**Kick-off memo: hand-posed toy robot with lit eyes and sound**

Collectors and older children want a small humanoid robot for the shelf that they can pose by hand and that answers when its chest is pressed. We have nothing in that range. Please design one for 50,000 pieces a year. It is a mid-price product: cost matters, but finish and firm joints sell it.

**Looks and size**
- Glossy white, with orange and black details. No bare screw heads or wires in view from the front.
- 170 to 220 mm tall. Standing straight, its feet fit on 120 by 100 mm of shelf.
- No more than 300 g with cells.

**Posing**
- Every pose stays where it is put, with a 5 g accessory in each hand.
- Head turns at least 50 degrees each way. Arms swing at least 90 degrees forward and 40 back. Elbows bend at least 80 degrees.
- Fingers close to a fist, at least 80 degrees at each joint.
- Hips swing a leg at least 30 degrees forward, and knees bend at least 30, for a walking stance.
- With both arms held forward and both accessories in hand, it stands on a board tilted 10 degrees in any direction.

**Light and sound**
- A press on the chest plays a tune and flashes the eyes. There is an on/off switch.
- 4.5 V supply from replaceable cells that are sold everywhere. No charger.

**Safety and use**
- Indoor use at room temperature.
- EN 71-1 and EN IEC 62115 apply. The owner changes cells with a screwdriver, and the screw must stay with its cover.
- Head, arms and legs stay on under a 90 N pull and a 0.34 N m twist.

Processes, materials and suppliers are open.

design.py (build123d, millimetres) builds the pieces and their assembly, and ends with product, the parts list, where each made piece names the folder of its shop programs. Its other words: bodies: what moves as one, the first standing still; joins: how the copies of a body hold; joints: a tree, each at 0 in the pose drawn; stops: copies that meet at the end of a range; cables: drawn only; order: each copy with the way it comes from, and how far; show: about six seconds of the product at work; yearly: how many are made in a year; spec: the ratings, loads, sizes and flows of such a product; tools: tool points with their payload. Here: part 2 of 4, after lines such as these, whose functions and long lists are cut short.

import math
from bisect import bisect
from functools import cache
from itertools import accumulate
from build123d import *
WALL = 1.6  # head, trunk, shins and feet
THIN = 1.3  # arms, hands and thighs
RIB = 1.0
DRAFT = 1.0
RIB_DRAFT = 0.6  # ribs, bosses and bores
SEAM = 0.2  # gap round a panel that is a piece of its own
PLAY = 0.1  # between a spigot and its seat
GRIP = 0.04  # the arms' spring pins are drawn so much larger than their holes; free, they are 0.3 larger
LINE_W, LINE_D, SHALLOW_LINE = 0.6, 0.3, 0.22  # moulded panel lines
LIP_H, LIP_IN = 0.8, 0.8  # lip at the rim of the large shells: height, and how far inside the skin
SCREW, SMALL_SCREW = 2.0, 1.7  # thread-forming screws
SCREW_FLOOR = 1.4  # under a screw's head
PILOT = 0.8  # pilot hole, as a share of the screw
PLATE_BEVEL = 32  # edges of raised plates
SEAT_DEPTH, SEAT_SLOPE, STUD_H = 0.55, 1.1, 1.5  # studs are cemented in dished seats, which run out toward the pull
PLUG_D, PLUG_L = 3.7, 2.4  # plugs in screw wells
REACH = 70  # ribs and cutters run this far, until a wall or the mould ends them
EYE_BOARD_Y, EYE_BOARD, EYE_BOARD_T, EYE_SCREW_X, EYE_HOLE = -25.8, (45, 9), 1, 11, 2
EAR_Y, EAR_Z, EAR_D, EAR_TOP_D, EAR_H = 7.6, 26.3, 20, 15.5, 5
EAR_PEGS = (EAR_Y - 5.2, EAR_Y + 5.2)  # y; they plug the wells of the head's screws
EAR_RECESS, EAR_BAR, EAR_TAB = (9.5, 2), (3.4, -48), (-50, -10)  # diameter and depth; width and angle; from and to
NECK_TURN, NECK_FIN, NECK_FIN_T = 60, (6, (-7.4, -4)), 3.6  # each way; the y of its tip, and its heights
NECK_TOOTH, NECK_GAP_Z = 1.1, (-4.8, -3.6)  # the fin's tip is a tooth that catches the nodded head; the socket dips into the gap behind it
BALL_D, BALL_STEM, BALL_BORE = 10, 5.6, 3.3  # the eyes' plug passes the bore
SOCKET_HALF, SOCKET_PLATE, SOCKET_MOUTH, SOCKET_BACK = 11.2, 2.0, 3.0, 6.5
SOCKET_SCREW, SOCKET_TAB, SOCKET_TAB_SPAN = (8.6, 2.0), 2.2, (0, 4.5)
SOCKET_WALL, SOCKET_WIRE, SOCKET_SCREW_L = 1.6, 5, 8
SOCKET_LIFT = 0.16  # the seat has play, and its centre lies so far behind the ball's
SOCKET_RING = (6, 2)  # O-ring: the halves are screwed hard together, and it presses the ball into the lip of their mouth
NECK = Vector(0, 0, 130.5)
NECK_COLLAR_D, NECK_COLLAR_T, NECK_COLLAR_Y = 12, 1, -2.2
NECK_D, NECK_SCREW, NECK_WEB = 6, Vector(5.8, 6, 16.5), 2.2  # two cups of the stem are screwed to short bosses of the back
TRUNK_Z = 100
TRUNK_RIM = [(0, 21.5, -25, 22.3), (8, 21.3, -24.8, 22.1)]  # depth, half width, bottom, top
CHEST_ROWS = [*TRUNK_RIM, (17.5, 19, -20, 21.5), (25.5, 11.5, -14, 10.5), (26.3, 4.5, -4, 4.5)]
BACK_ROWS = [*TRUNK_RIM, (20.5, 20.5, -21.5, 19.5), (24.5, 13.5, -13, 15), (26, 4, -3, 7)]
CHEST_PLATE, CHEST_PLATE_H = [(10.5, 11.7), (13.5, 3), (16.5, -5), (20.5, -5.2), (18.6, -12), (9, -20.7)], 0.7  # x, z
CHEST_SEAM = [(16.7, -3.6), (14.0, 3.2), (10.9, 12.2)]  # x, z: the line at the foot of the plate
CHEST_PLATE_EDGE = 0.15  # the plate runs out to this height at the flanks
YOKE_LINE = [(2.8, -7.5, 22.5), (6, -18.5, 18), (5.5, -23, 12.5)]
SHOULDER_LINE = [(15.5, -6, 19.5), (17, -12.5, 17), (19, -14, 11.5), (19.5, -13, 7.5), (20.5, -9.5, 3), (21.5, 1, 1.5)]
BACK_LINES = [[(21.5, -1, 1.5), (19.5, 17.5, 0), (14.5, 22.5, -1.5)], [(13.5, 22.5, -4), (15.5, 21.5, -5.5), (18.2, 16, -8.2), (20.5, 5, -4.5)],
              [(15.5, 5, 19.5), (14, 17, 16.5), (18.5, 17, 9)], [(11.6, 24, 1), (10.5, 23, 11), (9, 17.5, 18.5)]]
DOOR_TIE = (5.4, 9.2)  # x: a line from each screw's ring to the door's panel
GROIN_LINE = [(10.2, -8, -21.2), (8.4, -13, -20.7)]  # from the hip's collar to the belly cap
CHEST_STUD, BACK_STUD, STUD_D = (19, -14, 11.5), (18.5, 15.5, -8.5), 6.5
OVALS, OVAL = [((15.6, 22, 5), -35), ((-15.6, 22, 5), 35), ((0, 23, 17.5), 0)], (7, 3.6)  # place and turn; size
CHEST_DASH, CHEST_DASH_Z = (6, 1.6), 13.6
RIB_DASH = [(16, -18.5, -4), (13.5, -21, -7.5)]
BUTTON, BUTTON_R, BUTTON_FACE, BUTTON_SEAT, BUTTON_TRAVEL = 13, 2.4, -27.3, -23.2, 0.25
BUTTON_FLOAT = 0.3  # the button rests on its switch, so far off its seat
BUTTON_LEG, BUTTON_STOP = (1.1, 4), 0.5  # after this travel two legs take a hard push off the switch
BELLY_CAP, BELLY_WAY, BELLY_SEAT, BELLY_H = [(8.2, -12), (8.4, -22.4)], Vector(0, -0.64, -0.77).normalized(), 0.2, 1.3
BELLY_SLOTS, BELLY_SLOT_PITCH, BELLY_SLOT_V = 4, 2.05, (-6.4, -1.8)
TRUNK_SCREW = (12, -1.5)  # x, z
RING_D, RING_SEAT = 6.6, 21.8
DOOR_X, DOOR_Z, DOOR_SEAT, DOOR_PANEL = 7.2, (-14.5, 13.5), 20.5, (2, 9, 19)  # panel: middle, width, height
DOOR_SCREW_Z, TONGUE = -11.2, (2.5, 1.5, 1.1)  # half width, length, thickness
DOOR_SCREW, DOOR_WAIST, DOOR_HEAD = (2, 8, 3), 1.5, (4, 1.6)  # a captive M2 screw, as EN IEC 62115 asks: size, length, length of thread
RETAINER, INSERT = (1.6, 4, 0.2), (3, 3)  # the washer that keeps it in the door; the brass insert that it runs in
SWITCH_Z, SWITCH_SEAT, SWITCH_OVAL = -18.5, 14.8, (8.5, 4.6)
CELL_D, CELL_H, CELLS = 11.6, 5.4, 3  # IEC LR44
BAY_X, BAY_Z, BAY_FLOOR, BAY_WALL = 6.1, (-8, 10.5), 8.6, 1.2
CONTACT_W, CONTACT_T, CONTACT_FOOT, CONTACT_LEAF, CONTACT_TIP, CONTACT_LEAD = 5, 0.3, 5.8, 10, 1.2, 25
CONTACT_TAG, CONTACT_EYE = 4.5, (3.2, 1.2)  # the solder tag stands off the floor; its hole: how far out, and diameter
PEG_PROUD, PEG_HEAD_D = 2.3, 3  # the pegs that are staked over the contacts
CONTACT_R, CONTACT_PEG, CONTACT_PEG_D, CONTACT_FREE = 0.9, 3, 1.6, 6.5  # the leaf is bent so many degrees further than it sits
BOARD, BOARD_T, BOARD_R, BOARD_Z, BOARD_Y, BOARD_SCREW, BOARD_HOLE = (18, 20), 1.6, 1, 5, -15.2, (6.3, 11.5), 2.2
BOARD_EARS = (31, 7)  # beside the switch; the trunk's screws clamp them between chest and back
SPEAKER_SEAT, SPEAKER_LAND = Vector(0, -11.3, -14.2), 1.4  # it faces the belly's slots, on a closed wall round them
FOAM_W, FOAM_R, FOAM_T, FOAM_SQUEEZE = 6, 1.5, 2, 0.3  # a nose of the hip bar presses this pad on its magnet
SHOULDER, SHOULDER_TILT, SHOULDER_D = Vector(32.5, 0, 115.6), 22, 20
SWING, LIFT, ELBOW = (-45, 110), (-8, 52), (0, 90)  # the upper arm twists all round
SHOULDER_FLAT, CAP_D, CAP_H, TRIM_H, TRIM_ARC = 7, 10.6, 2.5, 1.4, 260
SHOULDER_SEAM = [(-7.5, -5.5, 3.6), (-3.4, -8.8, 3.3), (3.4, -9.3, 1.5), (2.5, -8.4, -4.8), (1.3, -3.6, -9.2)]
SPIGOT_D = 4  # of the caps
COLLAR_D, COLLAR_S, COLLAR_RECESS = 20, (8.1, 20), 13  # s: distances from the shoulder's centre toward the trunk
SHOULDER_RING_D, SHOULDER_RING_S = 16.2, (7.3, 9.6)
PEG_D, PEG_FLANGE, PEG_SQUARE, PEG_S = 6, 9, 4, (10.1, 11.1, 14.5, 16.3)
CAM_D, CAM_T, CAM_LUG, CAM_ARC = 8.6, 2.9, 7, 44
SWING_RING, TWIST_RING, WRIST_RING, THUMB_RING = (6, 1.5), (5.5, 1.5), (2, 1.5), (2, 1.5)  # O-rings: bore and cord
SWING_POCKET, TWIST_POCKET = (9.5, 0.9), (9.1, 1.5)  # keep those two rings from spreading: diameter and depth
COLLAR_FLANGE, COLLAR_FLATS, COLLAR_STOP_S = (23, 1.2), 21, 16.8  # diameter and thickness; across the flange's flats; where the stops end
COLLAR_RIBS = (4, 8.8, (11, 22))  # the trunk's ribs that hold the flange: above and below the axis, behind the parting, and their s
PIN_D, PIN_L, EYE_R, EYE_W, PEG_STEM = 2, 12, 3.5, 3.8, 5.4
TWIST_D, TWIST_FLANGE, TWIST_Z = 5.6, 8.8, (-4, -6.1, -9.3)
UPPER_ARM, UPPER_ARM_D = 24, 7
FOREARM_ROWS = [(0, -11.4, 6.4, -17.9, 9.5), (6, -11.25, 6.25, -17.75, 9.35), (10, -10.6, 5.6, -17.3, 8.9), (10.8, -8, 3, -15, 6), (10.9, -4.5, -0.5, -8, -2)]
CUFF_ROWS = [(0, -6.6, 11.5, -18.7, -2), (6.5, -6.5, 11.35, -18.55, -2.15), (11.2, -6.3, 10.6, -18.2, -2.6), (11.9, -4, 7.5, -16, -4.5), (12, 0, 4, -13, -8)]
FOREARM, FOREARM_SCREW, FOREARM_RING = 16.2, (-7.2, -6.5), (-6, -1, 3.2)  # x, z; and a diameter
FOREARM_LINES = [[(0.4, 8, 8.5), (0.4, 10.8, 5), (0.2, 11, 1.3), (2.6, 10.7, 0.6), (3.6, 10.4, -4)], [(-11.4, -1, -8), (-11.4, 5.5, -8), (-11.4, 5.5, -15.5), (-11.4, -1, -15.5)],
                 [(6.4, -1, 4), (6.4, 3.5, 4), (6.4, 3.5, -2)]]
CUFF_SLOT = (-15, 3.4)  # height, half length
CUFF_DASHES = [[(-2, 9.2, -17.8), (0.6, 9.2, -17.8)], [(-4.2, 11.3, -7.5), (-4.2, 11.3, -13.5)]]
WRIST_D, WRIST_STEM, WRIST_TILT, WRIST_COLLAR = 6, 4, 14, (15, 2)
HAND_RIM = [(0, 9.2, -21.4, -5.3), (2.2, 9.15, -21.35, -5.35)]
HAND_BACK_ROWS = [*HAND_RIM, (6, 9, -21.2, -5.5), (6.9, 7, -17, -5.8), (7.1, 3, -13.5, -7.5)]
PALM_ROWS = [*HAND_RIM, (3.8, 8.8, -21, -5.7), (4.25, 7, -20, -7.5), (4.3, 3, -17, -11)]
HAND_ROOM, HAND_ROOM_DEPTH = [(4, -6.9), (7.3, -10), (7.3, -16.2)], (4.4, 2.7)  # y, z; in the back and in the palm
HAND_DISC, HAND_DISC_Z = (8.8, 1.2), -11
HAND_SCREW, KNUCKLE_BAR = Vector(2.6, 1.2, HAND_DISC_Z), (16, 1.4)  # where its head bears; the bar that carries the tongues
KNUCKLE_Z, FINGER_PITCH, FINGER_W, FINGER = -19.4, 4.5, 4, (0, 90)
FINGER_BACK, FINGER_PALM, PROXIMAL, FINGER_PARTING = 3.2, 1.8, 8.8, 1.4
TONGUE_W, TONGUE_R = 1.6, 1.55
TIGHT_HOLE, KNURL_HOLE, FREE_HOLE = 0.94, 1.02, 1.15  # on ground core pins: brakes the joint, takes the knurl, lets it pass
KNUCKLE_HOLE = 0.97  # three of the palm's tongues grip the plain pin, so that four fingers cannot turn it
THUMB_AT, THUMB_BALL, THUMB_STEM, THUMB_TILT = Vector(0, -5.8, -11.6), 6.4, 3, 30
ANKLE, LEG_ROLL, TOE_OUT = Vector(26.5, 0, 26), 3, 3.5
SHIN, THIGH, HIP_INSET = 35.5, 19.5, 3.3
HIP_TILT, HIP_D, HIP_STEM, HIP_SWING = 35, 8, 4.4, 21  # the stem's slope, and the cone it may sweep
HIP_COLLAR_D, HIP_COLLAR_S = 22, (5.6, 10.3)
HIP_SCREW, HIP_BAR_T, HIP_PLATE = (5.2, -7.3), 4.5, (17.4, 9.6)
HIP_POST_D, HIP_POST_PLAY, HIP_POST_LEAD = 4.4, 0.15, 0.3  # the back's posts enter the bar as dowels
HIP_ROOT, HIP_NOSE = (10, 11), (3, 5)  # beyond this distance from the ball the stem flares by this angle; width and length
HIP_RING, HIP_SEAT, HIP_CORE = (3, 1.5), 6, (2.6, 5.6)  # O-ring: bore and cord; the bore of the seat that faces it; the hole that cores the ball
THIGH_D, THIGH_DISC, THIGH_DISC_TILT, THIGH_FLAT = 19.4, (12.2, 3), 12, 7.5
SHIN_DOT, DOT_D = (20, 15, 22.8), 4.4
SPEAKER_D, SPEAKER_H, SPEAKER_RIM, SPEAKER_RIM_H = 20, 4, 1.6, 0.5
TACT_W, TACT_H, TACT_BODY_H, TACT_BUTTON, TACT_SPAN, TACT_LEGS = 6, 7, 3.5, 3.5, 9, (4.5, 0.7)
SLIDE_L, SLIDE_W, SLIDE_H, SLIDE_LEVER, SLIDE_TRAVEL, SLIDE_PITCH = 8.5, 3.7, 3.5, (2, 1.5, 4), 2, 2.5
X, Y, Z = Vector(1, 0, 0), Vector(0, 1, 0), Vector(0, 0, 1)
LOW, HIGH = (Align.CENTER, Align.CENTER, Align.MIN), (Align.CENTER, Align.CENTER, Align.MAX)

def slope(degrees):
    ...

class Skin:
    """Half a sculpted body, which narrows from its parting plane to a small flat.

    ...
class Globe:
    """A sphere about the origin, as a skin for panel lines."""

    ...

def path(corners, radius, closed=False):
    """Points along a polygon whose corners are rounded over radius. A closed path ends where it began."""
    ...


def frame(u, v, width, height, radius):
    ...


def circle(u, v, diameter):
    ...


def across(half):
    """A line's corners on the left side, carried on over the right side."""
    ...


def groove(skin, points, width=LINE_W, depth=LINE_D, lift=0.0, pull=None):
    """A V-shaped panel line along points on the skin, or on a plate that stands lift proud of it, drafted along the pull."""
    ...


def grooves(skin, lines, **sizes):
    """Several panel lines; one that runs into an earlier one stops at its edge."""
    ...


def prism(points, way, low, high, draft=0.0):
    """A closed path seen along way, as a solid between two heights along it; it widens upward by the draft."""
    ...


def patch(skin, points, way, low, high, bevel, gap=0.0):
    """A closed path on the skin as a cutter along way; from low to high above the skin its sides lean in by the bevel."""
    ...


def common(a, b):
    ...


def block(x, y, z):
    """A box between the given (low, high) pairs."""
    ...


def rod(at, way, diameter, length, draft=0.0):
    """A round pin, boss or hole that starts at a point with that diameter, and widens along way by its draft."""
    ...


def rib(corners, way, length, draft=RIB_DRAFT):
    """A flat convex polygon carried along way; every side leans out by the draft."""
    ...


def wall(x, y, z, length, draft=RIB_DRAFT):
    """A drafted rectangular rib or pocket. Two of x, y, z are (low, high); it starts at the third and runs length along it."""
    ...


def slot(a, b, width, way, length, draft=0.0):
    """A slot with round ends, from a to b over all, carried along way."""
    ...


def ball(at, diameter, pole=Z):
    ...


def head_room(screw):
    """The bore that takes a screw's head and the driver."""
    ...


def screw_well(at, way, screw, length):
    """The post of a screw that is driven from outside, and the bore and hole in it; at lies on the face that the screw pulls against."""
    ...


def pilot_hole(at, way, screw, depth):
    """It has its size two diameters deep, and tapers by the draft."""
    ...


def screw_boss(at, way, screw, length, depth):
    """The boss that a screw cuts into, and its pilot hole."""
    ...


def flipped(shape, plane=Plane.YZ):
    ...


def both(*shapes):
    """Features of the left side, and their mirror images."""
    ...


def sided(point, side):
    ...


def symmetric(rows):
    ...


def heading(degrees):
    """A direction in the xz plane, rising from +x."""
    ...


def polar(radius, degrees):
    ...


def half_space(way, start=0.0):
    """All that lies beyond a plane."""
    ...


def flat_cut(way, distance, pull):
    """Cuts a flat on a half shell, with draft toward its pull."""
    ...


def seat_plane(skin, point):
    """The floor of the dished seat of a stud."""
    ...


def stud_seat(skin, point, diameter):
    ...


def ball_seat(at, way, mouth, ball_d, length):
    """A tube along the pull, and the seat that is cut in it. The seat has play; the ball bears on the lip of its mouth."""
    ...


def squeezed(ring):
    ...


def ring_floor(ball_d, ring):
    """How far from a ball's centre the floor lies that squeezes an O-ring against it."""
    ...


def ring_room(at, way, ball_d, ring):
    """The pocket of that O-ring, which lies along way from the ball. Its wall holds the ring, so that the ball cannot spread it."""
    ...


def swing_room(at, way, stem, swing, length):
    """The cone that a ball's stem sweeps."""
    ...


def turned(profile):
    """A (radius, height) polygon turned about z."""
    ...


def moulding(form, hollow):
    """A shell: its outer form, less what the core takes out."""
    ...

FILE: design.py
def ear_dial(side):
    """Its x runs toward the face on the right ear, and away from it on the left."""
    base, top, (recess_d, recess_depth) = EAR_D / 2, EAR_TOP_D / 2, EAR_RECESS
    forward = 0 if side < 0 else 180
    with BuildPart() as dial:
        with BuildSketch(Plane.XZ):
            Polygon((0, 0), (base, 0), (base - 0.1, 1.2), (top + 0.6, EAR_H - 0.4), (top - 0.4, EAR_H), (recess_d / 2, EAR_H),
                    (recess_d / 2 - 0.2, EAR_H - recess_depth), (0, EAR_H - recess_depth), align=None)
        revolve(axis=Axis.Z)
        with BuildSketch(Plane.XZ.rotated((0, 0, forward - side * EAR_TAB[side > 0]))):  # the tab on the rim
            Polygon((top - 1.5, 0), (base + 0.9, 0), (base + 0.7, 1.6), (top + 1.2, EAR_H + 0.2), (top - 1.5, EAR_H + 0.3), align=None)
        revolve(axis=Axis.Z, revolution_arc=EAR_TAB[1] - EAR_TAB[0])
        with BuildSketch(Plane.XY.offset(EAR_H - recess_depth)):  # the bar across the recess
            Rectangle(recess_d + 0.4, EAR_BAR[0], rotation=-side * EAR_BAR[1])
        extrude(amount=recess_depth - 0.6)
        add(turned([(0, 0), (base - 1.7, 0), (base - 1.9, 1.2), (top - 0.5, EAR_H - WALL), (recess_d / 2 + 1.3, EAR_H - WALL),
                    (recess_d / 2 + 1.2, WALL), (0, WALL)]), mode=Mode.SUBTRACT)
        for y in EAR_PEGS:
            add(rod((y - EAR_Y, 0, -2.5), Z, head_room(SCREW) + 0.62, EAR_H - WALL + 2.6, RIB_DRAFT).cut(rod((0, 0, EAR_H - recess_depth - 0.2), Z, recess_d + 0.2, 3)))
            add(rod((y - EAR_Y, 0, WALL), -Z, 2.4, 5, RIB_DRAFT), mode=Mode.SUBTRACT)
    return dial.part


def make_ear_dial_left():
    return ear_dial(1)


def make_ear_dial_right():
    return ear_dial(-1)


def make_eye_board():
    with BuildPart() as board:
        with BuildSketch():
            RectangleRounded(*EYE_BOARD, BOARD_R)
            with GridLocations(2 * EYE_SCREW_X, 0, 2, 1):
                Circle(EYE_HOLE / 2, mode=Mode.SUBTRACT)
        extrude(amount=EYE_BOARD_T)
    return board.part


# ---------------------------------------------------------------- neck
def socket_form():
    """Two of these, face to face, close round a ball: each has one screw's hole and the other's boss."""
    (screw_y, screw_z), cup = SOCKET_SCREW, BALL_D / 2 + SOCKET_WALL
    with BuildPart() as form:
        add(block((0, SOCKET_PLATE), (-SOCKET_HALF, SOCKET_HALF), (-SOCKET_MOUTH / 2, SOCKET_BACK)))
        add(block((0, SOCKET_PLATE), (-SOCKET_HALF - SOCKET_TAB, SOCKET_HALF + SOCKET_TAB), SOCKET_TAB_SPAN))
        with BuildSketch(Plane.YZ):
            Polygon((0, -SOCKET_MOUTH), (0, SOCKET_BACK), (-cup, SOCKET_BACK), (-cup, -0.6), (1.2 - cup, -SOCKET_MOUTH), align=None)
        revolve(axis=Axis.Z, revolution_arc=180)
        add(rod((SOCKET_SCREW_L - SOCKET_PLATE + 0.6, -screw_y, screw_z), -X, 2.2 * SCREW, SOCKET_SCREW_L - SOCKET_PLATE - 0.5, RIB_DRAFT))
        add([flat_cut(-Z, SOCKET_MOUTH - 0.02, X), flat_cut(Z, SOCKET_BACK - PLAY, X)], mode=Mode.SUBTRACT)
    return form.part


def socket_hollow():
    screw_y, screw_z = SOCKET_SCREW
    with BuildPart() as hollow:
        add(ball(Z * SOCKET_LIFT, BALL_D + SEAM))
        add(ring_room((0, 0, 0), Z, BALL_D, SOCKET_RING))
        add(rod((0, 0, 0), Z, SOCKET_WIRE, 10))
        add([rod((-1, screw_y, screw_z), X, SCREW + 0.2, 5), rod((-1, -screw_y, screw_z), X, PILOT * SCREW, 10)])
    return hollow.part


def make_socket_half():
    return moulding(socket_form(), socket_hollow())


def neck_bore():
    return rod(Z * BALL_D / 2, -Z, BALL_BORE, REACH, RIB_DRAFT)


def neck_cups():
    return [screw_well(sided(NECK_SCREW, side) + Z * (TRUNK_Z - NECK.Z), -Y, SCREW, NECK_SCREW.Y + NECK_WEB / 2) for side in (1, -1)]


def neck_gap(side):
    """One half of the gap between the stem and the fin's tooth."""
    return wall(0, (BALL_BORE / 2 - PLAY, NECK_FIN[0] - NECK_TOOTH), NECK_GAP_Z, side * REACH)


def make_neck_stem():
    top, middle, half = TRUNK_Z + TRUNK_RIM[0][3] - NECK.Z, TRUNK_Z + NECK_SCREW.Z - NECK.Z, head_room(SCREW) / 2 + RIB - 0.2
    with BuildPart() as stem:
        add(wall((-NECK_FIN_T / 2, NECK_FIN_T / 2), *NECK_FIN, BALL_BORE / 2 - NECK_FIN[0]))
        add([neck_gap(1), neck_gap(-1)], mode=Mode.SUBTRACT)
        Sphere(BALL_D / 2)
        add(turned([(0, -2), (BALL_STEM / 2, -2), (BALL_STEM / 2, top + 1.2), (NECK_D / 2, top + 0.8), (NECK_D / 2, middle - half - 0.2), (0, middle - half - 0.3)]))
        add(block((-NECK_SCREW.X, NECK_SCREW.X), (0.1 - NECK_WEB / 2, NECK_WEB / 2), (middle - half, middle + half)))
        add([cup for cup, _ in neck_cups()])
        add([neck_bore(), *(cut for _, cuts in neck_cups() for cut in cuts)], mode=Mode.SUBTRACT)
    return stem.part


# ================================================================ trunk
CHEST = Skin("xzy", symmetric(CHEST_ROWS), (0.5, 0.63), (3.1, 3.1, 2.3, 2.3), 3, -1)
BACK = Skin("xzy", symmetric(BACK_ROWS), (0.5, 0.63), (3.1, 3.1, 2.3, 2.3), 3)


def leg_place(side):
    """The frame of a shin: at the ankle ball, leaning in."""
    return Pos(sided(ANKLE, side)) * Rot(0, -side * LEG_ROLL, 0)


def thigh_place(side):
    return leg_place(side) * Pos(-side * HIP_INSET, 0, SHIN + THIGH)


SHOULDER_IN_TRUNK, HIP_IN_TRUNK = SHOULDER - Z * TRUNK_Z, thigh_place(1).position - Z * TRUNK_Z
SHOULDER_WAY, HIP_WAY = heading(SHOULDER_TILT), heading(-HIP_TILT)
BAY_MIDDLE, CELL_Y = sum(BAY_Z) / 2, BAY_FLOOR + CELL_D / 2 + PLAY
CELL_ENDS = BAY_MIDDLE - CELLS * CELL_H / 2, BAY_MIDDLE + CELLS * CELL_H / 2


def trunk_fittings(side):
    """What both shells have: the notched ribs that hold the shoulder collars by their flanges, and the holes for neck and collars."""
    (off, behind, (outer, inner)), low, flange = COLLAR_RIBS, COLLAR_S[1], COLLAR_FLANGE[1]
    shoulder, top = Pos(SHOULDER_IN_TRUNK) * Rot(0, -SHOULDER_TILT, 0), TRUNK_RIM[0][3] - 2 * WALL
    notch = wall((-low - PLAY / 2, flange - low + PLAY / 2), side * (COLLAR_FLATS + PLAY) / 2, (-2 * off, 2 * off), -side * 3)
    ribs = both(*(shoulder * wall((-inner, -outer), side * behind, (z - RIB / 2, z + RIB / 2), side * 20).cut(notch) for z in (off, -off)))
    holes = [rod(Z * top, Z, NECK_D + PLAY, 8), block((-NECK_D / 2 - 0.4, NECK_D / 2 + 0.4), (0, -side * 2), (top, 25)),
             *both(rod(SHOULDER_IN_TRUNK - SHOULDER_WAY * (low - flange / 2), SHOULDER_WAY, COLLAR_D + PLAY, 14),
                   rod(HIP_IN_TRUNK - HIP_WAY * (HIP_COLLAR_S[1] + PLAY), HIP_WAY, HIP_COLLAR_D + PLAY, 12))]
    return ribs, holes


def belly_outline():
    return path(CHEST.seen([Vector(p) for p in across(BELLY_CAP)], "-y"), 5, True)


def belly_plane():
    return Plane(CHEST.hit(CHEST.centre, BELLY_WAY), x_dir=X, z_dir=BELLY_WAY)


def sound_hole():
    return belly_plane() * wall((-3.8, 3.8), (BELLY_SLOT_V[0] + 0.3, 1.5), -2.6, 6, DRAFT)


def speaker_plane():
    return Plane(SPEAKER_SEAT, x_dir=X, z_dir=BELLY_WAY)


def speaker_duct(diameter, draft):
    """A circle on the speaker's seat, carried forward to the chest's wall."""
    rim = [speaker_plane().from_local_coords(p) for p in circle(0, 0, diameter)]
    return common(prism(rim, -Y, 0, 30, draft), half_space(BELLY_WAY, SPEAKER_SEAT.dot(BELLY_WAY)))


@cache
def chest_form():
    armour = path(CHEST.seen([Vector(p) for p in across(CHEST_PLATE)], "-y"), 3, True)
    lines = [CHEST.seen(path(across(CHEST_SEAM), 3.3), "-y")]
    lines += [[sided(p, side) for p in path(line, 4)] for line in (YOKE_LINE, SHOULDER_LINE) for side in (1, -1)]
    dash_x, dash_h = CHEST_DASH[0] / 2, CHEST_DASH[1]
    with BuildPart() as form:
        add(CHEST.solid())
        add(grooves(CHEST, lines), mode=Mode.SUBTRACT)
        add(common(patch(CHEST, armour, -Y, -0.4, CHEST_PLATE_H + 0.3, PLATE_BEVEL), Pos(0, CHEST_PLATE_EDGE - CHEST_PLATE_H, 0) * CHEST.solid(-CHEST_PLATE_EDGE)))
        add(both(groove(CHEST, path(GROIN_LINE, 0))), mode=Mode.SUBTRACT)
        add(patch(CHEST, belly_outline(), BELLY_WAY, -BELLY_SEAT - 0.3, CHEST_PLATE_H + 0.5, -PLATE_BEVEL, 0.35).cut(CHEST.solid(BELLY_SEAT)), mode=Mode.SUBTRACT)
        add(both(groove(CHEST, path(RIB_DASH, 0), 1.3, 0.35, CHEST_PLATE_H - 0.15), stud_seat(CHEST, CHEST_STUD, STUD_D)), mode=Mode.SUBTRACT)
        add(slot((-dash_x, -18, CHEST_DASH_Z), (dash_x, -18, CHEST_DASH_Z), dash_h, -Y, 8, RIB_DRAFT), mode=Mode.SUBTRACT)
        add(common(sound_hole(), half_space(-Z, -belly_plane().origin.Z + 0.8)), mode=Mode.SUBTRACT)  # its lower side draws with the outside
        add(CHEST.plug(LIP_IN + PLAY / 2, -LIP_H, 0))
    return form.part


@cache
def chest_hollow():
    ribs, holes = trunk_fittings(-1)
    bosses = [screw_boss((side * x, BOARD_Y, z), -Y, SCREW, 12, 6) for x, z in (TRUNK_SCREW, BOARD_SCREW) for side in (1, -1)]
    rim, frame_half = SPEAKER_D / 2, BUTTON / 2 + SEAM + 1.4
    foot = speaker_plane().from_local_coords((0, -rim - PLAY))
    with BuildPart() as hollow:
        add(CHEST.solid(WALL, LIP_H + 0.5))
        add(ribs + [boss for boss, _ in bosses], mode=Mode.SUBTRACT)
        add(speaker_duct(SPEAKER_D, RIB_DRAFT).cut(speaker_duct(SPEAKER_D - 2 * SPEAKER_LAND, -RIB_DRAFT)), mode=Mode.SUBTRACT)
        add(both(wall((rim + PLAY / 2, rim + 1.2), SPEAKER_SEAT.Y + 0.3, (SPEAKER_SEAT.Z + 1, SPEAKER_SEAT.Z + 1 + RIB), -20)), mode=Mode.SUBTRACT)  # centre the speaker
        add(wall((-RIB / 2, RIB / 2), foot.Y + 1, (foot.Z - 4, foot.Z), -15), mode=Mode.SUBTRACT)
        add(wall((-frame_half, frame_half), BUTTON_SEAT - BUTTON_FLOAT, (-frame_half, frame_half), -4), mode=Mode.SUBTRACT)
        add(holes + [pilot for _, pilot in bosses] + [sound_hole()])
        add(prism([Vector(p.X, 0, p.Y) for p in frame(0, 0, BUTTON + 2 * SEAM, BUTTON + 2 * SEAM, BUTTON_R + SEAM)], Y, BUTTON_FACE - 1, BUTTON_SEAT + 0.5, RIB_DRAFT))
    return hollow.part


def make_chest():
    return moulding(chest_form(), chest_hollow())


def oval_plane(place, turn):
    return Plane(seat_plane(BACK, place).location * Rot(0, 0, turn))


def trunk_wells():
    return [screw_well((side * TRUNK_SCREW[0], BOARD_Y + BOARD_T, TRUNK_SCREW[1]), Y, SCREW, 42) for side in (1, -1)]


def door_room(gap, low):
    return prism([Vector(p.X, 0, p.Y) for p in frame(0, sum(DOOR_Z) / 2, 2 * (DOOR_X + gap), DOOR_Z[1] - DOOR_Z[0] + 2 * gap, 2 + gap)], Y, low, 30, DRAFT)


def door_ties():
    return [BACK.seen(path([(side * x, TRUNK_SCREW[1]) for x in DOOR_TIE], 0), "y") for side in (1, -1)]


def door_insert():
    """The insert goes in from inside, so that the screw draws it against a shoulder."""
    return Vector(0, DOOR_SEAT + SCREW_FLOOR - DOOR_SCREW[1] + PLAY, DOOR_SCREW_Z)


def contact_pegs():
    """Where the pegs come out of the contacts' feet."""
    return [Vector(0, BAY_FLOOR - BAY_WALL - CONTACT_T, end - way * CONTACT_PEG) for end, way in zip(CELL_ENDS, (-1, 1))]


@cache
def back_form():
    lines = [[sided(p, side) for p in path(line, 4)] for line in BACK_LINES for side in (1, -1)] + door_ties()
    oval, oval_w = SWITCH_OVAL[0] / 2, SWITCH_OVAL[1]
    floor = OVAL[0] / 2 - SEAT_SLOPE
    with BuildPart() as form:
        add(BACK.solid())
        add(grooves(BACK, lines, depth=SHALLOW_LINE), mode=Mode.SUBTRACT)
        add(both(stud_seat(BACK, BACK_STUD, STUD_D)), mode=Mode.SUBTRACT)
        add([oval_plane(*o) * slot((-floor, 0, 0), (floor, 0, 0), OVAL[1] - 2 * SEAT_SLOPE, Z, SEAT_DEPTH + 0.3, math.degrees(math.atan(SEAT_SLOPE / SEAT_DEPTH))) for o in OVALS], mode=Mode.SUBTRACT)
        add([door_room(PLAY, DOOR_SEAT), wall((-BAY_X, BAY_X), BAY_FLOOR, BAY_Z, 20)], mode=Mode.SUBTRACT)
        add(slot((-oval, SWITCH_SEAT + 1.2, SWITCH_Z), (oval, SWITCH_SEAT + 1.2, SWITCH_Z), oval_w, Y, 10, DRAFT), mode=Mode.SUBTRACT)
        add([common(post, half_space(-Y, -1)) for post, _ in trunk_wells()])
        add([cuts[0] for _, cuts in trunk_wells()], mode=Mode.SUBTRACT)
        add(both(rod((TRUNK_SCREW[0], RING_SEAT, TRUNK_SCREW[1]), Y, RING_D + PLAY, 6, DRAFT)), mode=Mode.SUBTRACT)
        add(rod((0, DOOR_SEAT - 0.5, DOOR_SCREW_Z), Y, RETAINER[1] + 2 * SEAM, 1), mode=Mode.SUBTRACT)
    return form.part


@cache
def back_hollow():
    ribs, holes = trunk_fittings(1)
    (hip_x, hip_z), (neck_x, neck_y, neck_z), insert = HIP_SCREW, NECK_SCREW, door_insert()
    posts = [(rod(at, Y, HIP_POST_D, 20, RIB_DRAFT), pilot_hole(at, Y, SCREW, 6.5)) for at in ((side * hip_x, 0, hip_z) for side in (1, -1))]
    posts += [screw_boss(sided(NECK_SCREW, side), Y, SCREW, 18, 12.5) for side in (1, -1)]
    ribs += both(wall((hip_x - RIB / 2, hip_x + RIB / 2), HIP_BAR_T / 2, (hip_z - HIP_PLATE[1] / 2, hip_z + HIP_PLATE[1] / 2), 22),  # hip bar and neck lie on these
                 wall((neck_x - RIB / 2, neck_x + RIB / 2), neck_y, (neck_z - 3, neck_z + 6), 18))
    inside, switch_x, switch_z = BAY_FLOOR - BAY_WALL, SLIDE_L / 2 + PLAY / 2, SLIDE_W / 2 + PLAY / 2
    with BuildPart() as hollow:
        add([BACK.solid(WALL, 0.5), BACK.plug(LIP_IN, -1, LIP_H + PLAY)])
        add(ribs + [post for post, _ in trunk_wells() + posts], mode=Mode.SUBTRACT)
        add([door_room(THIN, DOOR_SEAT - THIN), wall((-BAY_X - BAY_WALL, BAY_X + BAY_WALL), inside, (BAY_Z[0] - BAY_WALL, BAY_Z[1] + BAY_WALL), 20)], mode=Mode.SUBTRACT)
        add(both(rod((TRUNK_SCREW[0], RING_SEAT - THIN, TRUNK_SCREW[1]), Y, RING_D + 2 * RIB + 0.2, 6, RIB_DRAFT)), mode=Mode.SUBTRACT)
        add(rod(insert, Y, INSERT[0] + 2.4, 6, RIB_DRAFT), mode=Mode.SUBTRACT)
        add([rod(insert, Y, INSERT[0], INSERT[1], -RIB_DRAFT), rod(insert, Y, DOOR_SCREW[0] + 0.35, 7, -DRAFT)])
        add(wall((-switch_x - 1.2, switch_x + 1.2), SWITCH_SEAT - 2.2, (SWITCH_Z - switch_z - 1.6, SWITCH_Z + switch_z + 1.6), 12), mode=Mode.SUBTRACT)
        add(holes + [cuts[1] for _, cuts in trunk_wells()] + [pilot for _, pilot in posts])
        add(wall((-switch_x, switch_x), SWITCH_SEAT, (SWITCH_Z - switch_z, SWITCH_Z + switch_z), -3))
        lever_x, lever_z = (SLIDE_LEVER[0] + SLIDE_TRAVEL) / 2 + SEAM + PLAY, SLIDE_LEVER[1] / 2 + SEAM
        add(wall((-lever_x, lever_x), SWITCH_SEAT + 1.3, (SWITCH_Z - lever_z, SWITCH_Z + lever_z), -2))
        add(wall((-TONGUE[0] - SEAM, TONGUE[0] + SEAM), DOOR_SEAT + TONGUE[2] + PLAY, (DOOR_Z[1] - 0.5, DOOR_Z[1] + TONGUE[1] + 0.5), -3.5))
        for end, way in zip(CELL_ENDS, (-1, 1)):  # a window for each contact
            add(block((-CONTACT_W / 2 - SEAM, CONTACT_W / 2 + SEAM), (inside - 1, BAY_FLOOR + 0.5), (end - way * CONTACT_R, end + way * 1.1)))
        add([rod(at + Y * (CONTACT_T + 0.1), -Y, CONTACT_PEG_D - PLAY, PEG_PROUD + CONTACT_T + 0.1) for at in contact_pegs()], mode=Mode.SUBTRACT)
    return hollow.part


@cache
def back_as_moulded():
    return moulding(back_form(), back_hollow())


def make_back():
    """With its two pegs staked."""
    head = PEG_PROUD * ((CONTACT_PEG_D - PLAY) / PEG_HEAD_D) ** 2
    with BuildPart() as back:
        add(back_as_moulded())
        add([rod(at - Y * head, -Y, CONTACT_PEG_D, PEG_PROUD) for at in contact_pegs()], mode=Mode.SUBTRACT)
        add([rod(at, -Y, PEG_HEAD_D, head) for at in contact_pegs()])
    return back.part


@cache
def door_form():
    middle, width, height = DOOR_PANEL
    with BuildPart() as form:
        add(common(BACK.solid(), door_room(-PLAY, DOOR_SEAT)))
        add(grooves(BACK, [BACK.seen(frame(0, middle, width, height, 2), "y"), *door_ties()]), mode=Mode.SUBTRACT)
        add(block((-TONGUE[0], TONGUE[0]), (DOOR_SEAT, DOOR_SEAT + TONGUE[2]), (DOOR_Z[1] - 1, DOOR_Z[1] + TONGUE[1])))
        add(screw_well((0, DOOR_SEAT, DOOR_SCREW_Z), Y, DOOR_SCREW[0], 6)[1][0], mode=Mode.SUBTRACT)
    return form.part


@cache
def door_hollow():
    with BuildPart() as hollow:
        add(common(BACK.solid(THIN), wall((THIN - DOOR_X + 0.2, DOOR_X - THIN - 0.2), DOOR_SEAT + 6, (BAY_Z[0], DOOR_Z[1] - THIN - 0.2), -7)))
        add(wall((-RIB / 2, RIB / 2), DOOR_SEAT, (BAY_Z[0] - 1, DOOR_Z[1]), 6), mode=Mode.SUBTRACT)  # holds the cells down
        add(screw_well((0, DOOR_SEAT, DOOR_SCREW_Z), Y, DOOR_SCREW[0], 6)[1][1])
    return hollow.part


def make_battery_door():
    return moulding(door_form(), door_hollow())


@cache
def belly_form():
    with BuildPart() as form:
        add(belly_plane().to_local_coords(common(patch(CHEST, belly_outline(), BELLY_WAY, -BELLY_SEAT - 0.3, BELLY_H + 0.3, 25), CHEST.solid(-BELLY_H))))
    return form.part


@cache
def belly_hollow():
    with BuildPart() as hollow:
        add(belly_plane().to_local_coords(CHEST.solid(BELLY_SEAT - 0.02)))
        for k in range(BELLY_SLOTS):
            x = (k - (BELLY_SLOTS - 1) / 2) * BELLY_SLOT_PITCH
            add(slot((x, BELLY_SLOT_V[0], -3), (x, BELLY_SLOT_V[1], -3), 1, Z, 7))
    return hollow.part


def make_belly_cap():
    return moulding(belly_form(), belly_hollow())


def make_neck_collar():
    """A half ring on top of the chest."""
    top = TRUNK_RIM[0][3]
    with BuildPart() as collar:
        with BuildSketch(Plane.XY.offset(top - 1)):
            with Locations((0, NECK_COLLAR_Y)):
                Circle(NECK_COLLAR_D / 2)
            Circle(NECK_D / 2 + PLAY, mode=Mode.SUBTRACT)
            with Locations((0, -PLAY)):
                Rectangle(20, 10, align=(Align.CENTER, Align.MIN), mode=Mode.SUBTRACT)
        extrude(amount=1 + NECK_COLLAR_T)
        add(CHEST.solid(-0.02), mode=Mode.SUBTRACT)
    return collar.part


def make_chest_button():
    height = BUTTON_SEAT + 1 - BUTTON_FACE
    with BuildPart() as button:
        with BuildSketch():
            RectangleRounded(BUTTON, BUTTON, BUTTON_R)
        extrude(amount=height, taper=RIB_DRAFT)
        fillet(button.faces().sort_by(Axis.Z)[-1].edges(), 0.5)
        with BuildSketch(Plane.XY.offset(1 - THIN)):
            RectangleRounded(BUTTON + 2, BUTTON + 2, BUTTON_R)
        extrude(amount=THIN)  # flange
        with BuildSketch(Plane.XY.offset(1 - THIN)):
            RectangleRounded(BUTTON - 2.4, BUTTON - 2.4, 1.2)
        extrude(amount=height - 1, taper=RIB_DRAFT, mode=Mode.SUBTRACT)
        add(rod((0, 0, 0), Z, 2.4, height - 1, RIB_DRAFT))  # presses the switch
        add(both(wall((BUTTON / 2 - 0.7, BUTTON / 2 - 0.7 + BUTTON_LEG[0]), (-BUTTON_LEG[1] / 2, BUTTON_LEG[1] / 2), BUTTON_STOP - TACT_H, TACT_H)))
        add(slot((-3.5, -5, height - 0.25), (3.5, -5, height - 0.25), 1, Z, 1), mode=Mode.SUBTRACT)
    return button.part


def make_chest_lamp():
    """A light pipe in front of the board's lamp."""
    length, width = CHEST_DASH
    with BuildPart() as pipe:
        add(slot((-length / 2, 0, 0), (length / 2, 0, 0), width - 0.04, Z, 2.6))
    return pipe.part


def stud(diameter):
    with BuildPart() as piece:
        with BuildSketch(Plane.XZ):
            Polygon((0, 0), (diameter / 2 - SEAT_SLOPE, 0), (diameter / 2 - 0.05, SEAT_DEPTH), (diameter / 2 - 0.1, STUD_H - 0.3),
                    (diameter / 2 - 0.4, STUD_H), (diameter / 2 - 0.9, STUD_H), (diameter / 2 - 1.2, STUD_H - 0.2), (0, STUD_H - 0.2), align=None)
        revolve(axis=Axis.Z)
    return piece.part


def make_stud():
    return stud(STUD_D)


def make_dot():
    return stud(DOT_D)


def make_oval_stud():
    length, width = OVAL
    with BuildPart() as piece:
        for z, inset in ((0, SEAT_SLOPE), (SEAT_DEPTH, 0.05), (STUD_H - 0.3, 0.1), (STUD_H, 0.5)):
            with BuildSketch(Plane.XY.offset(z)):
                SlotOverall(length - 2 * inset, width - 2 * inset)
        loft(ruled=True)
    return piece.part


def make_screw_ring():
    sleeve = head_room(SCREW) / 2 + 0.15
    with BuildPart() as ring:
        with BuildSketch(Plane.XZ):
            Polygon((1.3, -2), (sleeve - 0.2, -2), (sleeve, -1.8), (sleeve, 0), (RING_D / 2, 0), (RING_D / 2 - 0.05, 2.2), (RING_D / 2 - 0.3, 2.5), (2.1, 2.5),
                    (2, 1.2), (1.3, 0.9), align=None)
        revolve(axis=Axis.Z)
    return ring.part


def make_hip_collar():
    """z runs out along the hip's stem, from the hip ball, which passes through its hole."""
    (top, low), cup, hole = HIP_COLLAR_S, THIGH_D / 2 + 0.3, HIP_D / 2 + SEAM
    back = cup + THIN
    with BuildPart() as collar:
        add(rod((0, 0, -low), Z, HIP_COLLAR_D, low - top, -RIB_DRAFT))
        fillet(collar.edges().sort_by(Axis.Z)[-1], 1.3)
        add(rod((0, 0, -low), Z, HIP_COLLAR_D - 2 * 1.2, low - top - THIN, -DRAFT), mode=Mode.SUBTRACT)
        add(common(ball((0, 0, 0), 2 * back), rod((0, 0, -top - 1), -Z, HIP_COLLAR_D - 1, back)))
        Sphere(cup, mode=Mode.SUBTRACT)
        Cylinder(hole, 30, mode=Mode.SUBTRACT)
    return collar.part

def make_hip_bar():
    (screw_x, screw_z), half, (root, flare) = HIP_SCREW, HIP_BAR_T / 2, HIP_ROOT
    pad, along = SPEAKER_SEAT - BELLY_WAY * (SPEAKER_H + FOAM_T * (1 - FOAM_SQUEEZE)), speaker_plane().y_dir * (HIP_NOSE[1] / 2)
    with BuildPart() as bar:
        with BuildSketch(Plane.XZ):
            with Locations((0, screw_z)):
                RectangleRounded(*HIP_PLATE, 2)
        extrude(amount=half, both=True, taper=DRAFT)
        for side in (1, -1):
            centre, way = sided(HIP_IN_TRUNK, side), sided(HIP_WAY, side)
            add([ball(centre, HIP_D, Y), rod(centre, -way, HIP_STEM, root)])
            add(common(rod(centre - way * root, -way, HIP_STEM, 7.5, flare), block((-30, 30), (-half, half), (-30, 0))))
            add(rod(centre + Y * (HIP_CORE[1] - HIP_D / 2), -Y, HIP_CORE[0], HIP_D, DRAFT), mode=Mode.SUBTRACT)  # from the front: the O-ring runs on a whole face
        add(rib([pad + X * (a * HIP_NOSE[0] / 2) + along * b for a, b in ((1, 1), (-1, 1), (-1, -1), (1, -1))], Y, 12, 0) & half_space(-Y, half - PLAY))
        for at in (Vector(side * screw_x, 0, screw_z) for side in (1, -1)):
            add([rod(at, Y, HIP_POST_D + HIP_POST_PLAY, 5, RIB_DRAFT), rod(at, -Y, SCREW + 0.2, 5)], mode=Mode.SUBTRACT)
            add(rod(at + Y * (half - HIP_POST_LEAD), Y, HIP_POST_D + HIP_POST_PLAY, 2 * HIP_POST_LEAD, 45), mode=Mode.SUBTRACT)
        add([rod((0, s * 0.9, screw_z + 1.8), Y * s, 3.2, 2, DRAFT) for s in (1, -1)], mode=Mode.SUBTRACT)  # cored to a web
    return bar.part


def make_speaker_pad():
    with BuildPart() as pad:
        with BuildSketch():
            RectangleRounded(FOAM_W, FOAM_W, FOAM_R)
        extrude(amount=FOAM_T)
    return pad.part


def board_outline():
    (width, height), (span, ear) = BOARD, BOARD_EARS
    return across([(width / 2, height / 2), (width / 2, ear - height / 2), (span / 2, ear - height / 2), (span / 2, -height / 2)])


def board_holes():
    return [(side * x, z - BOARD_Z) for x, z in (BOARD_SCREW, TRUNK_SCREW) for side in (1, -1)]


def make_sound_board():
    with BuildPart() as board:
        with BuildSketch() as outline:
            Polygon(*reversed(board_outline()), align=None)
            fillet(outline.vertices(), BOARD_R)
            with Locations(board_holes()):
                Circle(BOARD_HOLE / 2, mode=Mode.SUBTRACT)
        extrude(amount=BOARD_T)
    return board.part


def make_cell_contact():
    """The foot lies on z = 0 and the leaf stands at x = 0, where it bears on the cell."""
    middle, tip = CONTACT_T / 2, Vector(0, CONTACT_LEAF) + Vector(*polar(CONTACT_TIP, 90 - CONTACT_LEAD))
    with BuildPart() as contact:
        with BuildSketch(Plane.XZ):
            with BuildLine():
                FilletPolyline((middle - CONTACT_FOOT, -CONTACT_TAG), (middle - CONTACT_FOOT, -middle), (middle, -middle), (middle, CONTACT_LEAF), tip + Vector(middle, 0), radius=CONTACT_R + middle)
            trace(line_width=CONTACT_T)
        extrude(amount=CONTACT_W / 2, both=True)
        with Locations((-CONTACT_PEG, 0, 0)):
            Cylinder(CONTACT_PEG_D / 2, 2, mode=Mode.SUBTRACT)
        with Locations((-CONTACT_FOOT, 0, -CONTACT_EYE[0])):
            Cylinder(CONTACT_EYE[1] / 2, 2, rotation=(0, 90, 0), mode=Mode.SUBTRACT)
    return contact.part


# ================================================================ shoulder and upper arm
def make_shoulder_collar():
    """z runs out along the swing axis, from the shoulder's centre. The ribs stop the swing; two of the flange's flats key it, on either side."""
    (top, low), r = COLLAR_S, COLLAR_D / 2
    _, floor, boss, _ = PEG_S
    half_swing, seat, hub = (SWING[1] - SWING[0]) / 2, boss - squeezed(SWING_RING), CAM_D / 2 + 0.5
    rim_r, rim_s = SWING_POCKET[0] / 2 + RIB, seat + SWING_POCKET[1]
    flats = [Pos(0, 0, -low) * flat_cut(Vector(polar(1, way + side * sum(SWING) / 2)), COLLAR_FLATS / 2, Z) for way in (90, 270) for side in (1, -1)]
    with BuildPart() as collar:
        add(rod((0, 0, -low), Z, COLLAR_D, low - top, -RIB_DRAFT))
        fillet(collar.edges().sort_by(Axis.Z)[-1], 1.6)
        add(rod((0, 0, -low), Z, *COLLAR_FLANGE, -DRAFT).cut(*flats))
        add(rod((0, 0, -SHOULDER_RING_S[1]), Z, SHOULDER_RING_D + PLAY, 3), mode=Mode.SUBTRACT)
        add(turned([(0, -low), (r - THIN, -low), (r - THIN - 0.1, -floor - THIN), (rim_r + 0.1, -floor - THIN), (rim_r, -rim_s), (0, -rim_s)]), mode=Mode.SUBTRACT)
        add([rod((0, 0, -floor), Z, COLLAR_RECESS + PLAY, 3), rod((0, 0, -low), Z, PEG_D + SEAM, 10)], mode=Mode.SUBTRACT)
        for side in (1, -1):
            face = side * (half_swing + CAM_ARC / 2 + 0.3)
            corners = [(*polar(radius, angle), -COLLAR_STOP_S) for radius, angle in ((hub, face), (r - 1, face), (r - 1, face + side * 11), (hub, face + side * 20))]
            add(rib(corners, Z, COLLAR_STOP_S - floor - 0.6))
        add(rod((0, 0, -seat), -Z, SWING_POCKET[0], low - seat, RIB_DRAFT), mode=Mode.SUBTRACT)
    return collar.part


def make_shoulder_ring():
    (top, seat), spigot = SHOULDER_RING_S, COLLAR_RECESS / 2
    with BuildPart() as ring:
        with BuildSketch(Plane.XZ):
            Polygon((spigot - 1.2, -top), (SHOULDER_RING_D / 2, -top), (SHOULDER_RING_D / 2, -seat), (spigot, -seat),
                    (spigot, -PEG_S[1] + PLAY), (spigot - 1.2, -PEG_S[1] + PLAY), align=None)
        revolve(axis=Axis.Z)
        Sphere(SHOULDER_D / 2 + SEAM, mode=Mode.SUBTRACT)
    return ring.part


def peg_pilot():
    return rod((-PEG_S[3] + 5.8, 0, 0), -X, PILOT * SCREW, REACH)


def make_shoulder_peg():
    flange, floor, boss, end = PEG_S
    with BuildPart() as peg:
        add(rod((0, -EYE_W / 2, 0), Y, 2 * EYE_R, EYE_W))
        add(block((0, -flange - 0.5), (-EYE_W / 2, EYE_W / 2), (-PEG_STEM / 2, PEG_STEM / 2)))
        add(Rot(0, -90, 0) * turned([(0, flange - 0.05), (PEG_FLANGE / 2, flange + 0.05), (PEG_FLANGE / 2, floor - 0.06), (PEG_D / 2, floor),
                                     (PEG_D / 2, boss - 0.6), (PEG_D / 2 - 0.3, boss - 0.3), (0, boss - SEAM)]))
        add(block((-boss + 0.5, -end), (-PEG_SQUARE / 2, PEG_SQUARE / 2), (-PEG_SQUARE / 2, PEG_SQUARE / 2)))
        add([rod((0, -5, 0), Y, PIN_D - GRIP, 10), peg_pilot()], mode=Mode.SUBTRACT)
    return peg.part


def make_swing_cam():
    """Screwed tight on the end of the peg's square, it squeezes an O-ring against the collar. Its lug, on +x, meets the collar's ribs."""
    with BuildPart() as cam:
        with BuildSketch():
            Circle(CAM_D / 2)
            Polygon((0, 0), polar(CAM_LUG, -CAM_ARC / 2), polar(CAM_LUG, CAM_ARC / 2), align=None)
        extrude(amount=-CAM_T)
        with BuildSketch():
            Rectangle(PEG_SQUARE + PLAY, PEG_SQUARE + PLAY)
        extrude(amount=PEG_S[2] - PEG_S[3], mode=Mode.SUBTRACT)
        Hole((SCREW + 0.2) / 2)
    return cam.part


def swept_slot(angles, width, inner, outer, half):
    """The slot that a flat stem sweeps about y, between two headings; its ends are the stops."""
    first, last = sorted(angles)
    a, b = heading(first - 90) * (width / 2), heading(last + 90) * (width / 2)
    steps = [heading(first + (last - first) * k / 3) * (outer * 1.2) for k in (1, 2)]
    corners = [a + heading(first) * inner, a + heading(first) * outer, *steps, b + heading(last) * outer, b + heading(last) * inner]
    return Solid.extrude(Face(Wire.make_polygon([p - Y * half for p in corners])), Y * 2 * half)


def pin_boss(side):
    """The boss that takes one end of a hinge pin on the y axis, and its hole."""
    start = EYE_W / 2 + PLAY
    return rod(Y * (side * start), Y * side, PIN_D + 2.4, 12, RIB_DRAFT), rod((0, 0, 0), Y * side, PIN_D - GRIP / 2, PIN_L / 2 + 0.5)


@cache
def shoulder_form(side):
    with BuildPart() as form:
        add(common(ball((0, 0, 0), SHOULDER_D, Y), half_space(Y * side)))
        add(groove(Globe(SHOULDER_D, Y * side), [Vector(p.X, -side * p.Y, p.Z) for p in path(SHOULDER_SEAM, 1.5)]), mode=Mode.SUBTRACT)
        add([flat_cut(X, SHOULDER_FLAT, Y * side), flat_cut(-Z, -TWIST_Z[2], Y * side)], mode=Mode.SUBTRACT)
    return form.part


@cache
def shoulder_hollow(side):
    boss, hole = pin_boss(side)
    top, under, _ = TWIST_Z
    seat = under - squeezed(TWIST_RING)
    floor, rim = (wall((-9, 9), 0, (-SHOULDER_D / 2, z), side * 10) for z in (seat, seat + TWIST_POCKET[1]))
    with BuildPart() as hollow:
        add(ball((0, 0, 0), SHOULDER_D - 2 * THIN, Y))
        add([flat_cut(X, SHOULDER_FLAT - THIN, Y * side), boss, floor, rim.cut(rod((0, 0, 0), -Z, TWIST_POCKET[0], SHOULDER_D))], mode=Mode.SUBTRACT)
        add([hole, rod(Z * top, -Z, TWIST_D + SEAM, 7), rod(X * 4, X, SPIGOT_D + PLAY, 5)])
        add(swept_slot([180 - angle for angle in LIFT], PEG_STEM + 0.06, 4, 11, EYE_W / 2 + PLAY))
    return hollow.part


def make_shoulder_front():
    return moulding(shoulder_form(-1), shoulder_hollow(-1))


def make_shoulder_rear():
    return moulding(shoulder_form(1), shoulder_hollow(1))


def trim_radius():
    return math.sqrt((SHOULDER_D / 2) ** 2 - SHOULDER_FLAT ** 2)


def trim_arc(inner, start, arc):
    """A stretch of the band between the shoulder's flat and its cap."""
    section = Face(Wire.make_polygon([(inner, 0, 0), (trim_radius(), 0, 0), (trim_radius(), 0, 0.5), (trim_radius() - 0.8, 0, TRIM_H), (inner, 0, TRIM_H)]))
    return Rot(0, 0, start) * Solid.revolve(section, arc, Axis.Z)


def make_shoulder_cap():
    """+x is its top."""
    r = CAP_D / 2
    with BuildPart() as cap:
        with BuildSketch(Plane.XZ):
            Polygon((0, 1.2), (1, 1.2), (1, -THIN), (SPIGOT_D / 2 - 0.1, -THIN), (SPIGOT_D / 2, 0), (r, 0), (r, CAP_H - 0.9), (r - 0.9, CAP_H), (0, CAP_H), align=None)
        revolve(axis=Axis.Z)
        add(trim_arc(r - 0.5, TRIM_ARC / 2 + 0.5, 360 - TRIM_ARC - 1))
        add(rod((-2.2, 0, CAP_H - 0.4), Z, 1, 1), mode=Mode.SUBTRACT)
    return cap.part


def make_shoulder_trim():
    with BuildPart() as trim:
        add(trim_arc(CAP_D / 2 + 0.05, -TRIM_ARC / 2, TRIM_ARC))
    return trim.part


def upper_arm_bore():
    return rod((0, 0, 5.7 - UPPER_ARM), Z, 2.8, REACH, RIB_DRAFT)


def make_upper_arm():
    """An O-ring under its flange draws its shoulder against the flat of the ball."""
    top, under, neck = TWIST_Z
    flange, journal, r = TWIST_FLANGE / 2, TWIST_D / 2, UPPER_ARM_D / 2
    with BuildPart() as arm:
        add(turned([(0, top + 0.1), (flange, top), (flange, under + 0.03), (journal, under), (journal, neck), (r, neck - 0.02), (r, 4.6 - UPPER_ARM), (0, 4.2 - UPPER_ARM)]))
        add(rod((0, -EYE_W / 2, -UPPER_ARM), Y, 2 * EYE_R, EYE_W))
        add(block((0.6 - EYE_R, EYE_R - 0.6), (-EYE_W / 2, EYE_W / 2), (-UPPER_ARM, 5 - UPPER_ARM)))
        add([rod((0, -5, -UPPER_ARM), Y, PIN_D - GRIP, 10), upper_arm_bore()], mode=Mode.SUBTRACT)
    return arm.part


# ================================================================ forearm
FOREARM_SKINS = {side: (Skin("xzy", FOREARM_ROWS, (0.7, 0.42), (4, 2.6, 6, 4), 3, side), Skin("xzy", CUFF_ROWS, (0.5, 0.3), (2.3, 4.5, 5, 3.4), 3, side)) for side in (1, -1)}


def forearm_screw():
    return Vector(FOREARM_SCREW[0], 0, FOREARM_SCREW[1])


@cache
def forearm_form(side):
    """The half on -y has the screw's well, the other a ring in its place."""
    core, cuff = FOREARM_SKINS[side]
    lines = [[Vector(p.X, side * p.Y, p.Z) for p in path(line, 1.2)] for line in (*FOREARM_LINES, *CUFF_DASHES)]
    with BuildPart() as form:
        add(core.solid().cut(*grooves(core, lines[:-2], depth=SHALLOW_LINE)))
        add(cuff.solid().cut(groove(cuff, lines[-2], 0.9, 0.3), groove(cuff, lines[-1], 0.9, 0.15)))
        if side < 0:
            add(screw_well(forearm_screw(), -Y, SMALL_SCREW, 14)[1][0], mode=Mode.SUBTRACT)
        else:
            add(groove(core, core.seen(circle(*FOREARM_RING), "y")), mode=Mode.SUBTRACT)
    return form.part


@cache
def forearm_hollow(side):
    wrist, (slot_z, slot_half) = Z * -FOREARM, CUFF_SLOT
    boss, hole = pin_boss(side)
    tube, seat = ball_seat(wrist, Y * side, -Z, WRIST_D, 14)
    floor = wrist.Z + ring_floor(WRIST_D, WRIST_RING)
    post, cuts = screw_well(forearm_screw(), -Y, SMALL_SCREW, 14) if side < 0 else screw_boss(forearm_screw(), Y, SMALL_SCREW, 14, 4.3)
    room = UPPER_ARM_D + 0.06
    with BuildPart() as hollow:
        add([skin.lining(THIN) for skin in FOREARM_SKINS[side]])
        add([boss, tube, post, wall((FOREARM_SCREW[0] - 5, FOREARM_SCREW[0]), 0, (FOREARM_SCREW[1] - 1.6, FOREARM_SCREW[1] + 1.6), side * 14)], mode=Mode.SUBTRACT)
        add(wall((-3.5, 3.5), 0, (floor - 0.7, floor + THIN), side * 14), mode=Mode.SUBTRACT)  # backs the wrist's O-ring
        add([hole, seat, ring_room(wrist, Z, WRIST_D, WRIST_RING), cuts[1] if side < 0 else cuts, swing_room(wrist, -Z, WRIST_STEM, WRIST_TILT + 1, 4)])
        add([rod(heading(90 + bend) * 4, heading(90 + bend), room, 10) for bend in ELBOW])  # its ends stop the elbow
        add(rib([heading(90) * 4, heading(90) * 14, heading(135) * 18, heading(180) * 14, heading(180) * 4], Y * side, room / 2 + 0.05, -DRAFT))
        add(slot((8.5, -slot_half, slot_z), (8.5, slot_half, slot_z), 1, X, 4, 0))
    return hollow.part


def make_forearm_front():
    return moulding(forearm_form(-1), forearm_hollow(-1))


def make_forearm_rear():
    return moulding(forearm_form(1), forearm_hollow(1))


def make_screw_plug():
    """Caps a screw's well: white in the forearm, orange behind the knee."""
    with BuildPart() as piece:
        Cylinder(PLUG_D / 2, PLUG_L, align=LOW)
        chamfer(piece.edges().filter_by(GeomType.CIRCLE), 0.3)
    return piece.part


def make_wrist_collar():
    """z runs toward the hand."""
    r, height = WRIST_COLLAR[0] / 2, WRIST_COLLAR[1]
    with BuildPart() as collar:
        with BuildSketch(Plane.XZ):
            Polygon((3.3, 0), (r, 0), (r, height - 0.5), (r - 0.5, height), (r - 1, height), (r - 2, 1.3), (3.3, 1.1), align=None)  # the wrist's ball passes it
        revolve(axis=Axis.Z)
    return collar.part


# ================================================================ hand
HAND_BACK = Skin("yzx", symmetric(HAND_BACK_ROWS), (0.5, 0.5), (3, 3, 6, 6), 3)
PALM = Skin("yzx", symmetric(PALM_ROWS), (0.5, 0.5), (3, 3, 6, 6), 3, -1)
FINGER_Y = [(k - 1.5) * FINGER_PITCH for k in range(4)]  # from the forefinger
HAND_END = KNUCKLE_Z + FINGER_PALM


def make_wrist_stem():
    top = HAND_RIM[0][3]
    with BuildPart() as stem:
        add([ball((0, 0, 0), WRIST_D, X), rod((0, 0, 0), -Z, WRIST_STEM, -top)])
        add(block((-WRIST_STEM / 2, WRIST_STEM / 2), (-WRIST_STEM / 2, WRIST_STEM / 2), (top, top - 2)))
        add(block((-1.6, 1.6), (-2.8, 2.8), (top - THIN - 0.3, top - THIN - 1.4)))
        add(rod(X * -WRIST_D, X, 1.2, 2 * WRIST_D), mode=Mode.SUBTRACT)  # cores the ball
    return stem.part


def hand_room(side):
    """Inside a half of the left hand: side 1 is the back, -1 the palm."""
    top, neck = HAND_RIM[0][3], WRIST_STEM / 2 + 0.03
    tube, seat = ball_seat(THUMB_AT, X * side, -Y, THUMB_BALL, 8)
    floor = THUMB_AT.Y + ring_floor(THUMB_BALL, THUMB_RING)
    screw = HAND_SCREW - X * SCREW_FLOOR
    with BuildPart() as hollow:
        add(prism([Vector(0, p.X, p.Y) for p in path(across(HAND_ROOM), 2, True)], X * -side, -HAND_ROOM_DEPTH[side < 0], 2, 3))
        add([tube, screw_well(screw, X, SMALL_SCREW, 8)[0] if side > 0 else screw_boss(screw, -X, SMALL_SCREW, 8, 4)[0]], mode=Mode.SUBTRACT)
        add(wall(0, (floor - 0.7, floor + (RIB if side > 0 else WALL)), (THUMB_AT.Z - 3, THUMB_AT.Z + 3), side * 8), mode=Mode.SUBTRACT)  # backs the thumb's O-ring
        add(wall(side * 0.15 * THUMB_BALL, (THUMB_AT.Y - 2.6, THUMB_AT.Y + 1.2), (HAND_END + 1, THUMB_AT.Z - 3), side * 8), mode=Mode.SUBTRACT)  # ties its seat to the end wall
        add([seat, ring_room(THUMB_AT, Y, THUMB_BALL, THUMB_RING), swing_room(THUMB_AT, -Y, THUMB_STEM, THUMB_TILT + 1, 4.5), block((-neck, neck), (-neck, neck), (top + 1, top - 2))])
        add(screw_well(screw, X, SMALL_SCREW, 8)[1][1] if side > 0 else screw_boss(screw, -X, SMALL_SCREW, 8, 4.1)[1])
        if side > 0:
            add(block((-1, FINGER_BACK + 0.05), (-11, 11), (HAND_END, HAND_END - 6)))  # the fingers' room
            add(block((-1, TONGUE_R + PLAY), (-KNUCKLE_BAR[0] / 2 - PLAY, KNUCKLE_BAR[0] / 2 + PLAY), (HAND_END - 1, HAND_END + KNUCKLE_BAR[1] + PLAY)))
    return hollow.part


def handed(shape, side):
    """The right hand is the left one mirrored; its thumb is on +y of its own frame."""
    return shape if side > 0 else flipped(shape, Plane.XZ)


@cache
def hand_back_form(side):
    edge = [(-6.4, -7.3), (-8.3, -11), (-8.1, KNUCKLE_Z), (8.1, KNUCKLE_Z), (8.3, -11), (6.4, -7.3)]
    with BuildPart() as form:
        add(HAND_BACK.solid())
        add(groove(HAND_BACK, HAND_BACK.seen(path(edge, 1.2), "x")), mode=Mode.SUBTRACT)
        add(groove(HAND_BACK, HAND_BACK.seen(path([(-6, HAND_END + 0.4), (6, HAND_END + 0.4)], 0), "x"), 0.9, 0.15), mode=Mode.SUBTRACT)  # the groove of the knuckles
        add(screw_well(HAND_SCREW - X * SCREW_FLOOR, X, SMALL_SCREW, 8)[1][0], mode=Mode.SUBTRACT)
        add(rod((HAND_BACK_ROWS[-1][0] - 0.5, 0, HAND_DISC_Z), X, HAND_DISC[0] + PLAY, 2), mode=Mode.SUBTRACT)
    return handed(form.part, side)


@cache
def hand_back_hollow(side):
    return handed(hand_room(1), side)


def knuckle_hole(way):
    """Half of the hole through the knuckles. In both hands the pin comes from +y, where the first tongue takes its knurl."""
    hole = rod((0, 0, KNUCKLE_Z), Y * way, KNUCKLE_HOLE, REACH)
    return hole.fuse(rod((0, FINGER_PITCH, KNUCKLE_Z), Y, KNURL_HOLE, REACH)) if way > 0 else hole


@cache
def palm_form(side):
    with BuildPart() as form:
        add(common(PALM.solid(), half_space(Z + X * slope(RIB_DRAFT), HAND_END)))
        add(rod(HAND_SCREW - X * SCREW_FLOOR, -X, 2.2 * SMALL_SCREW, 2, RIB_DRAFT))
        add(block((0, TONGUE_R), (-KNUCKLE_BAR[0] / 2, KNUCKLE_BAR[0] / 2), (HAND_END, HAND_END + KNUCKLE_BAR[1])))
        for y in FINGER_Y:
            add([rod((0, y - TONGUE_W / 2, KNUCKLE_Z), Y, 2 * TONGUE_R, TONGUE_W), block((-TONGUE_R, TONGUE_R), (y - TONGUE_W / 2, y + TONGUE_W / 2), (KNUCKLE_Z, HAND_END + 0.5))])
        add([handed(knuckle_hole(way), side) for way in (1, -1)], mode=Mode.SUBTRACT)
    return handed(form.part, side)


@cache
def palm_hollow(side):
    return handed(hand_room(-1), side)
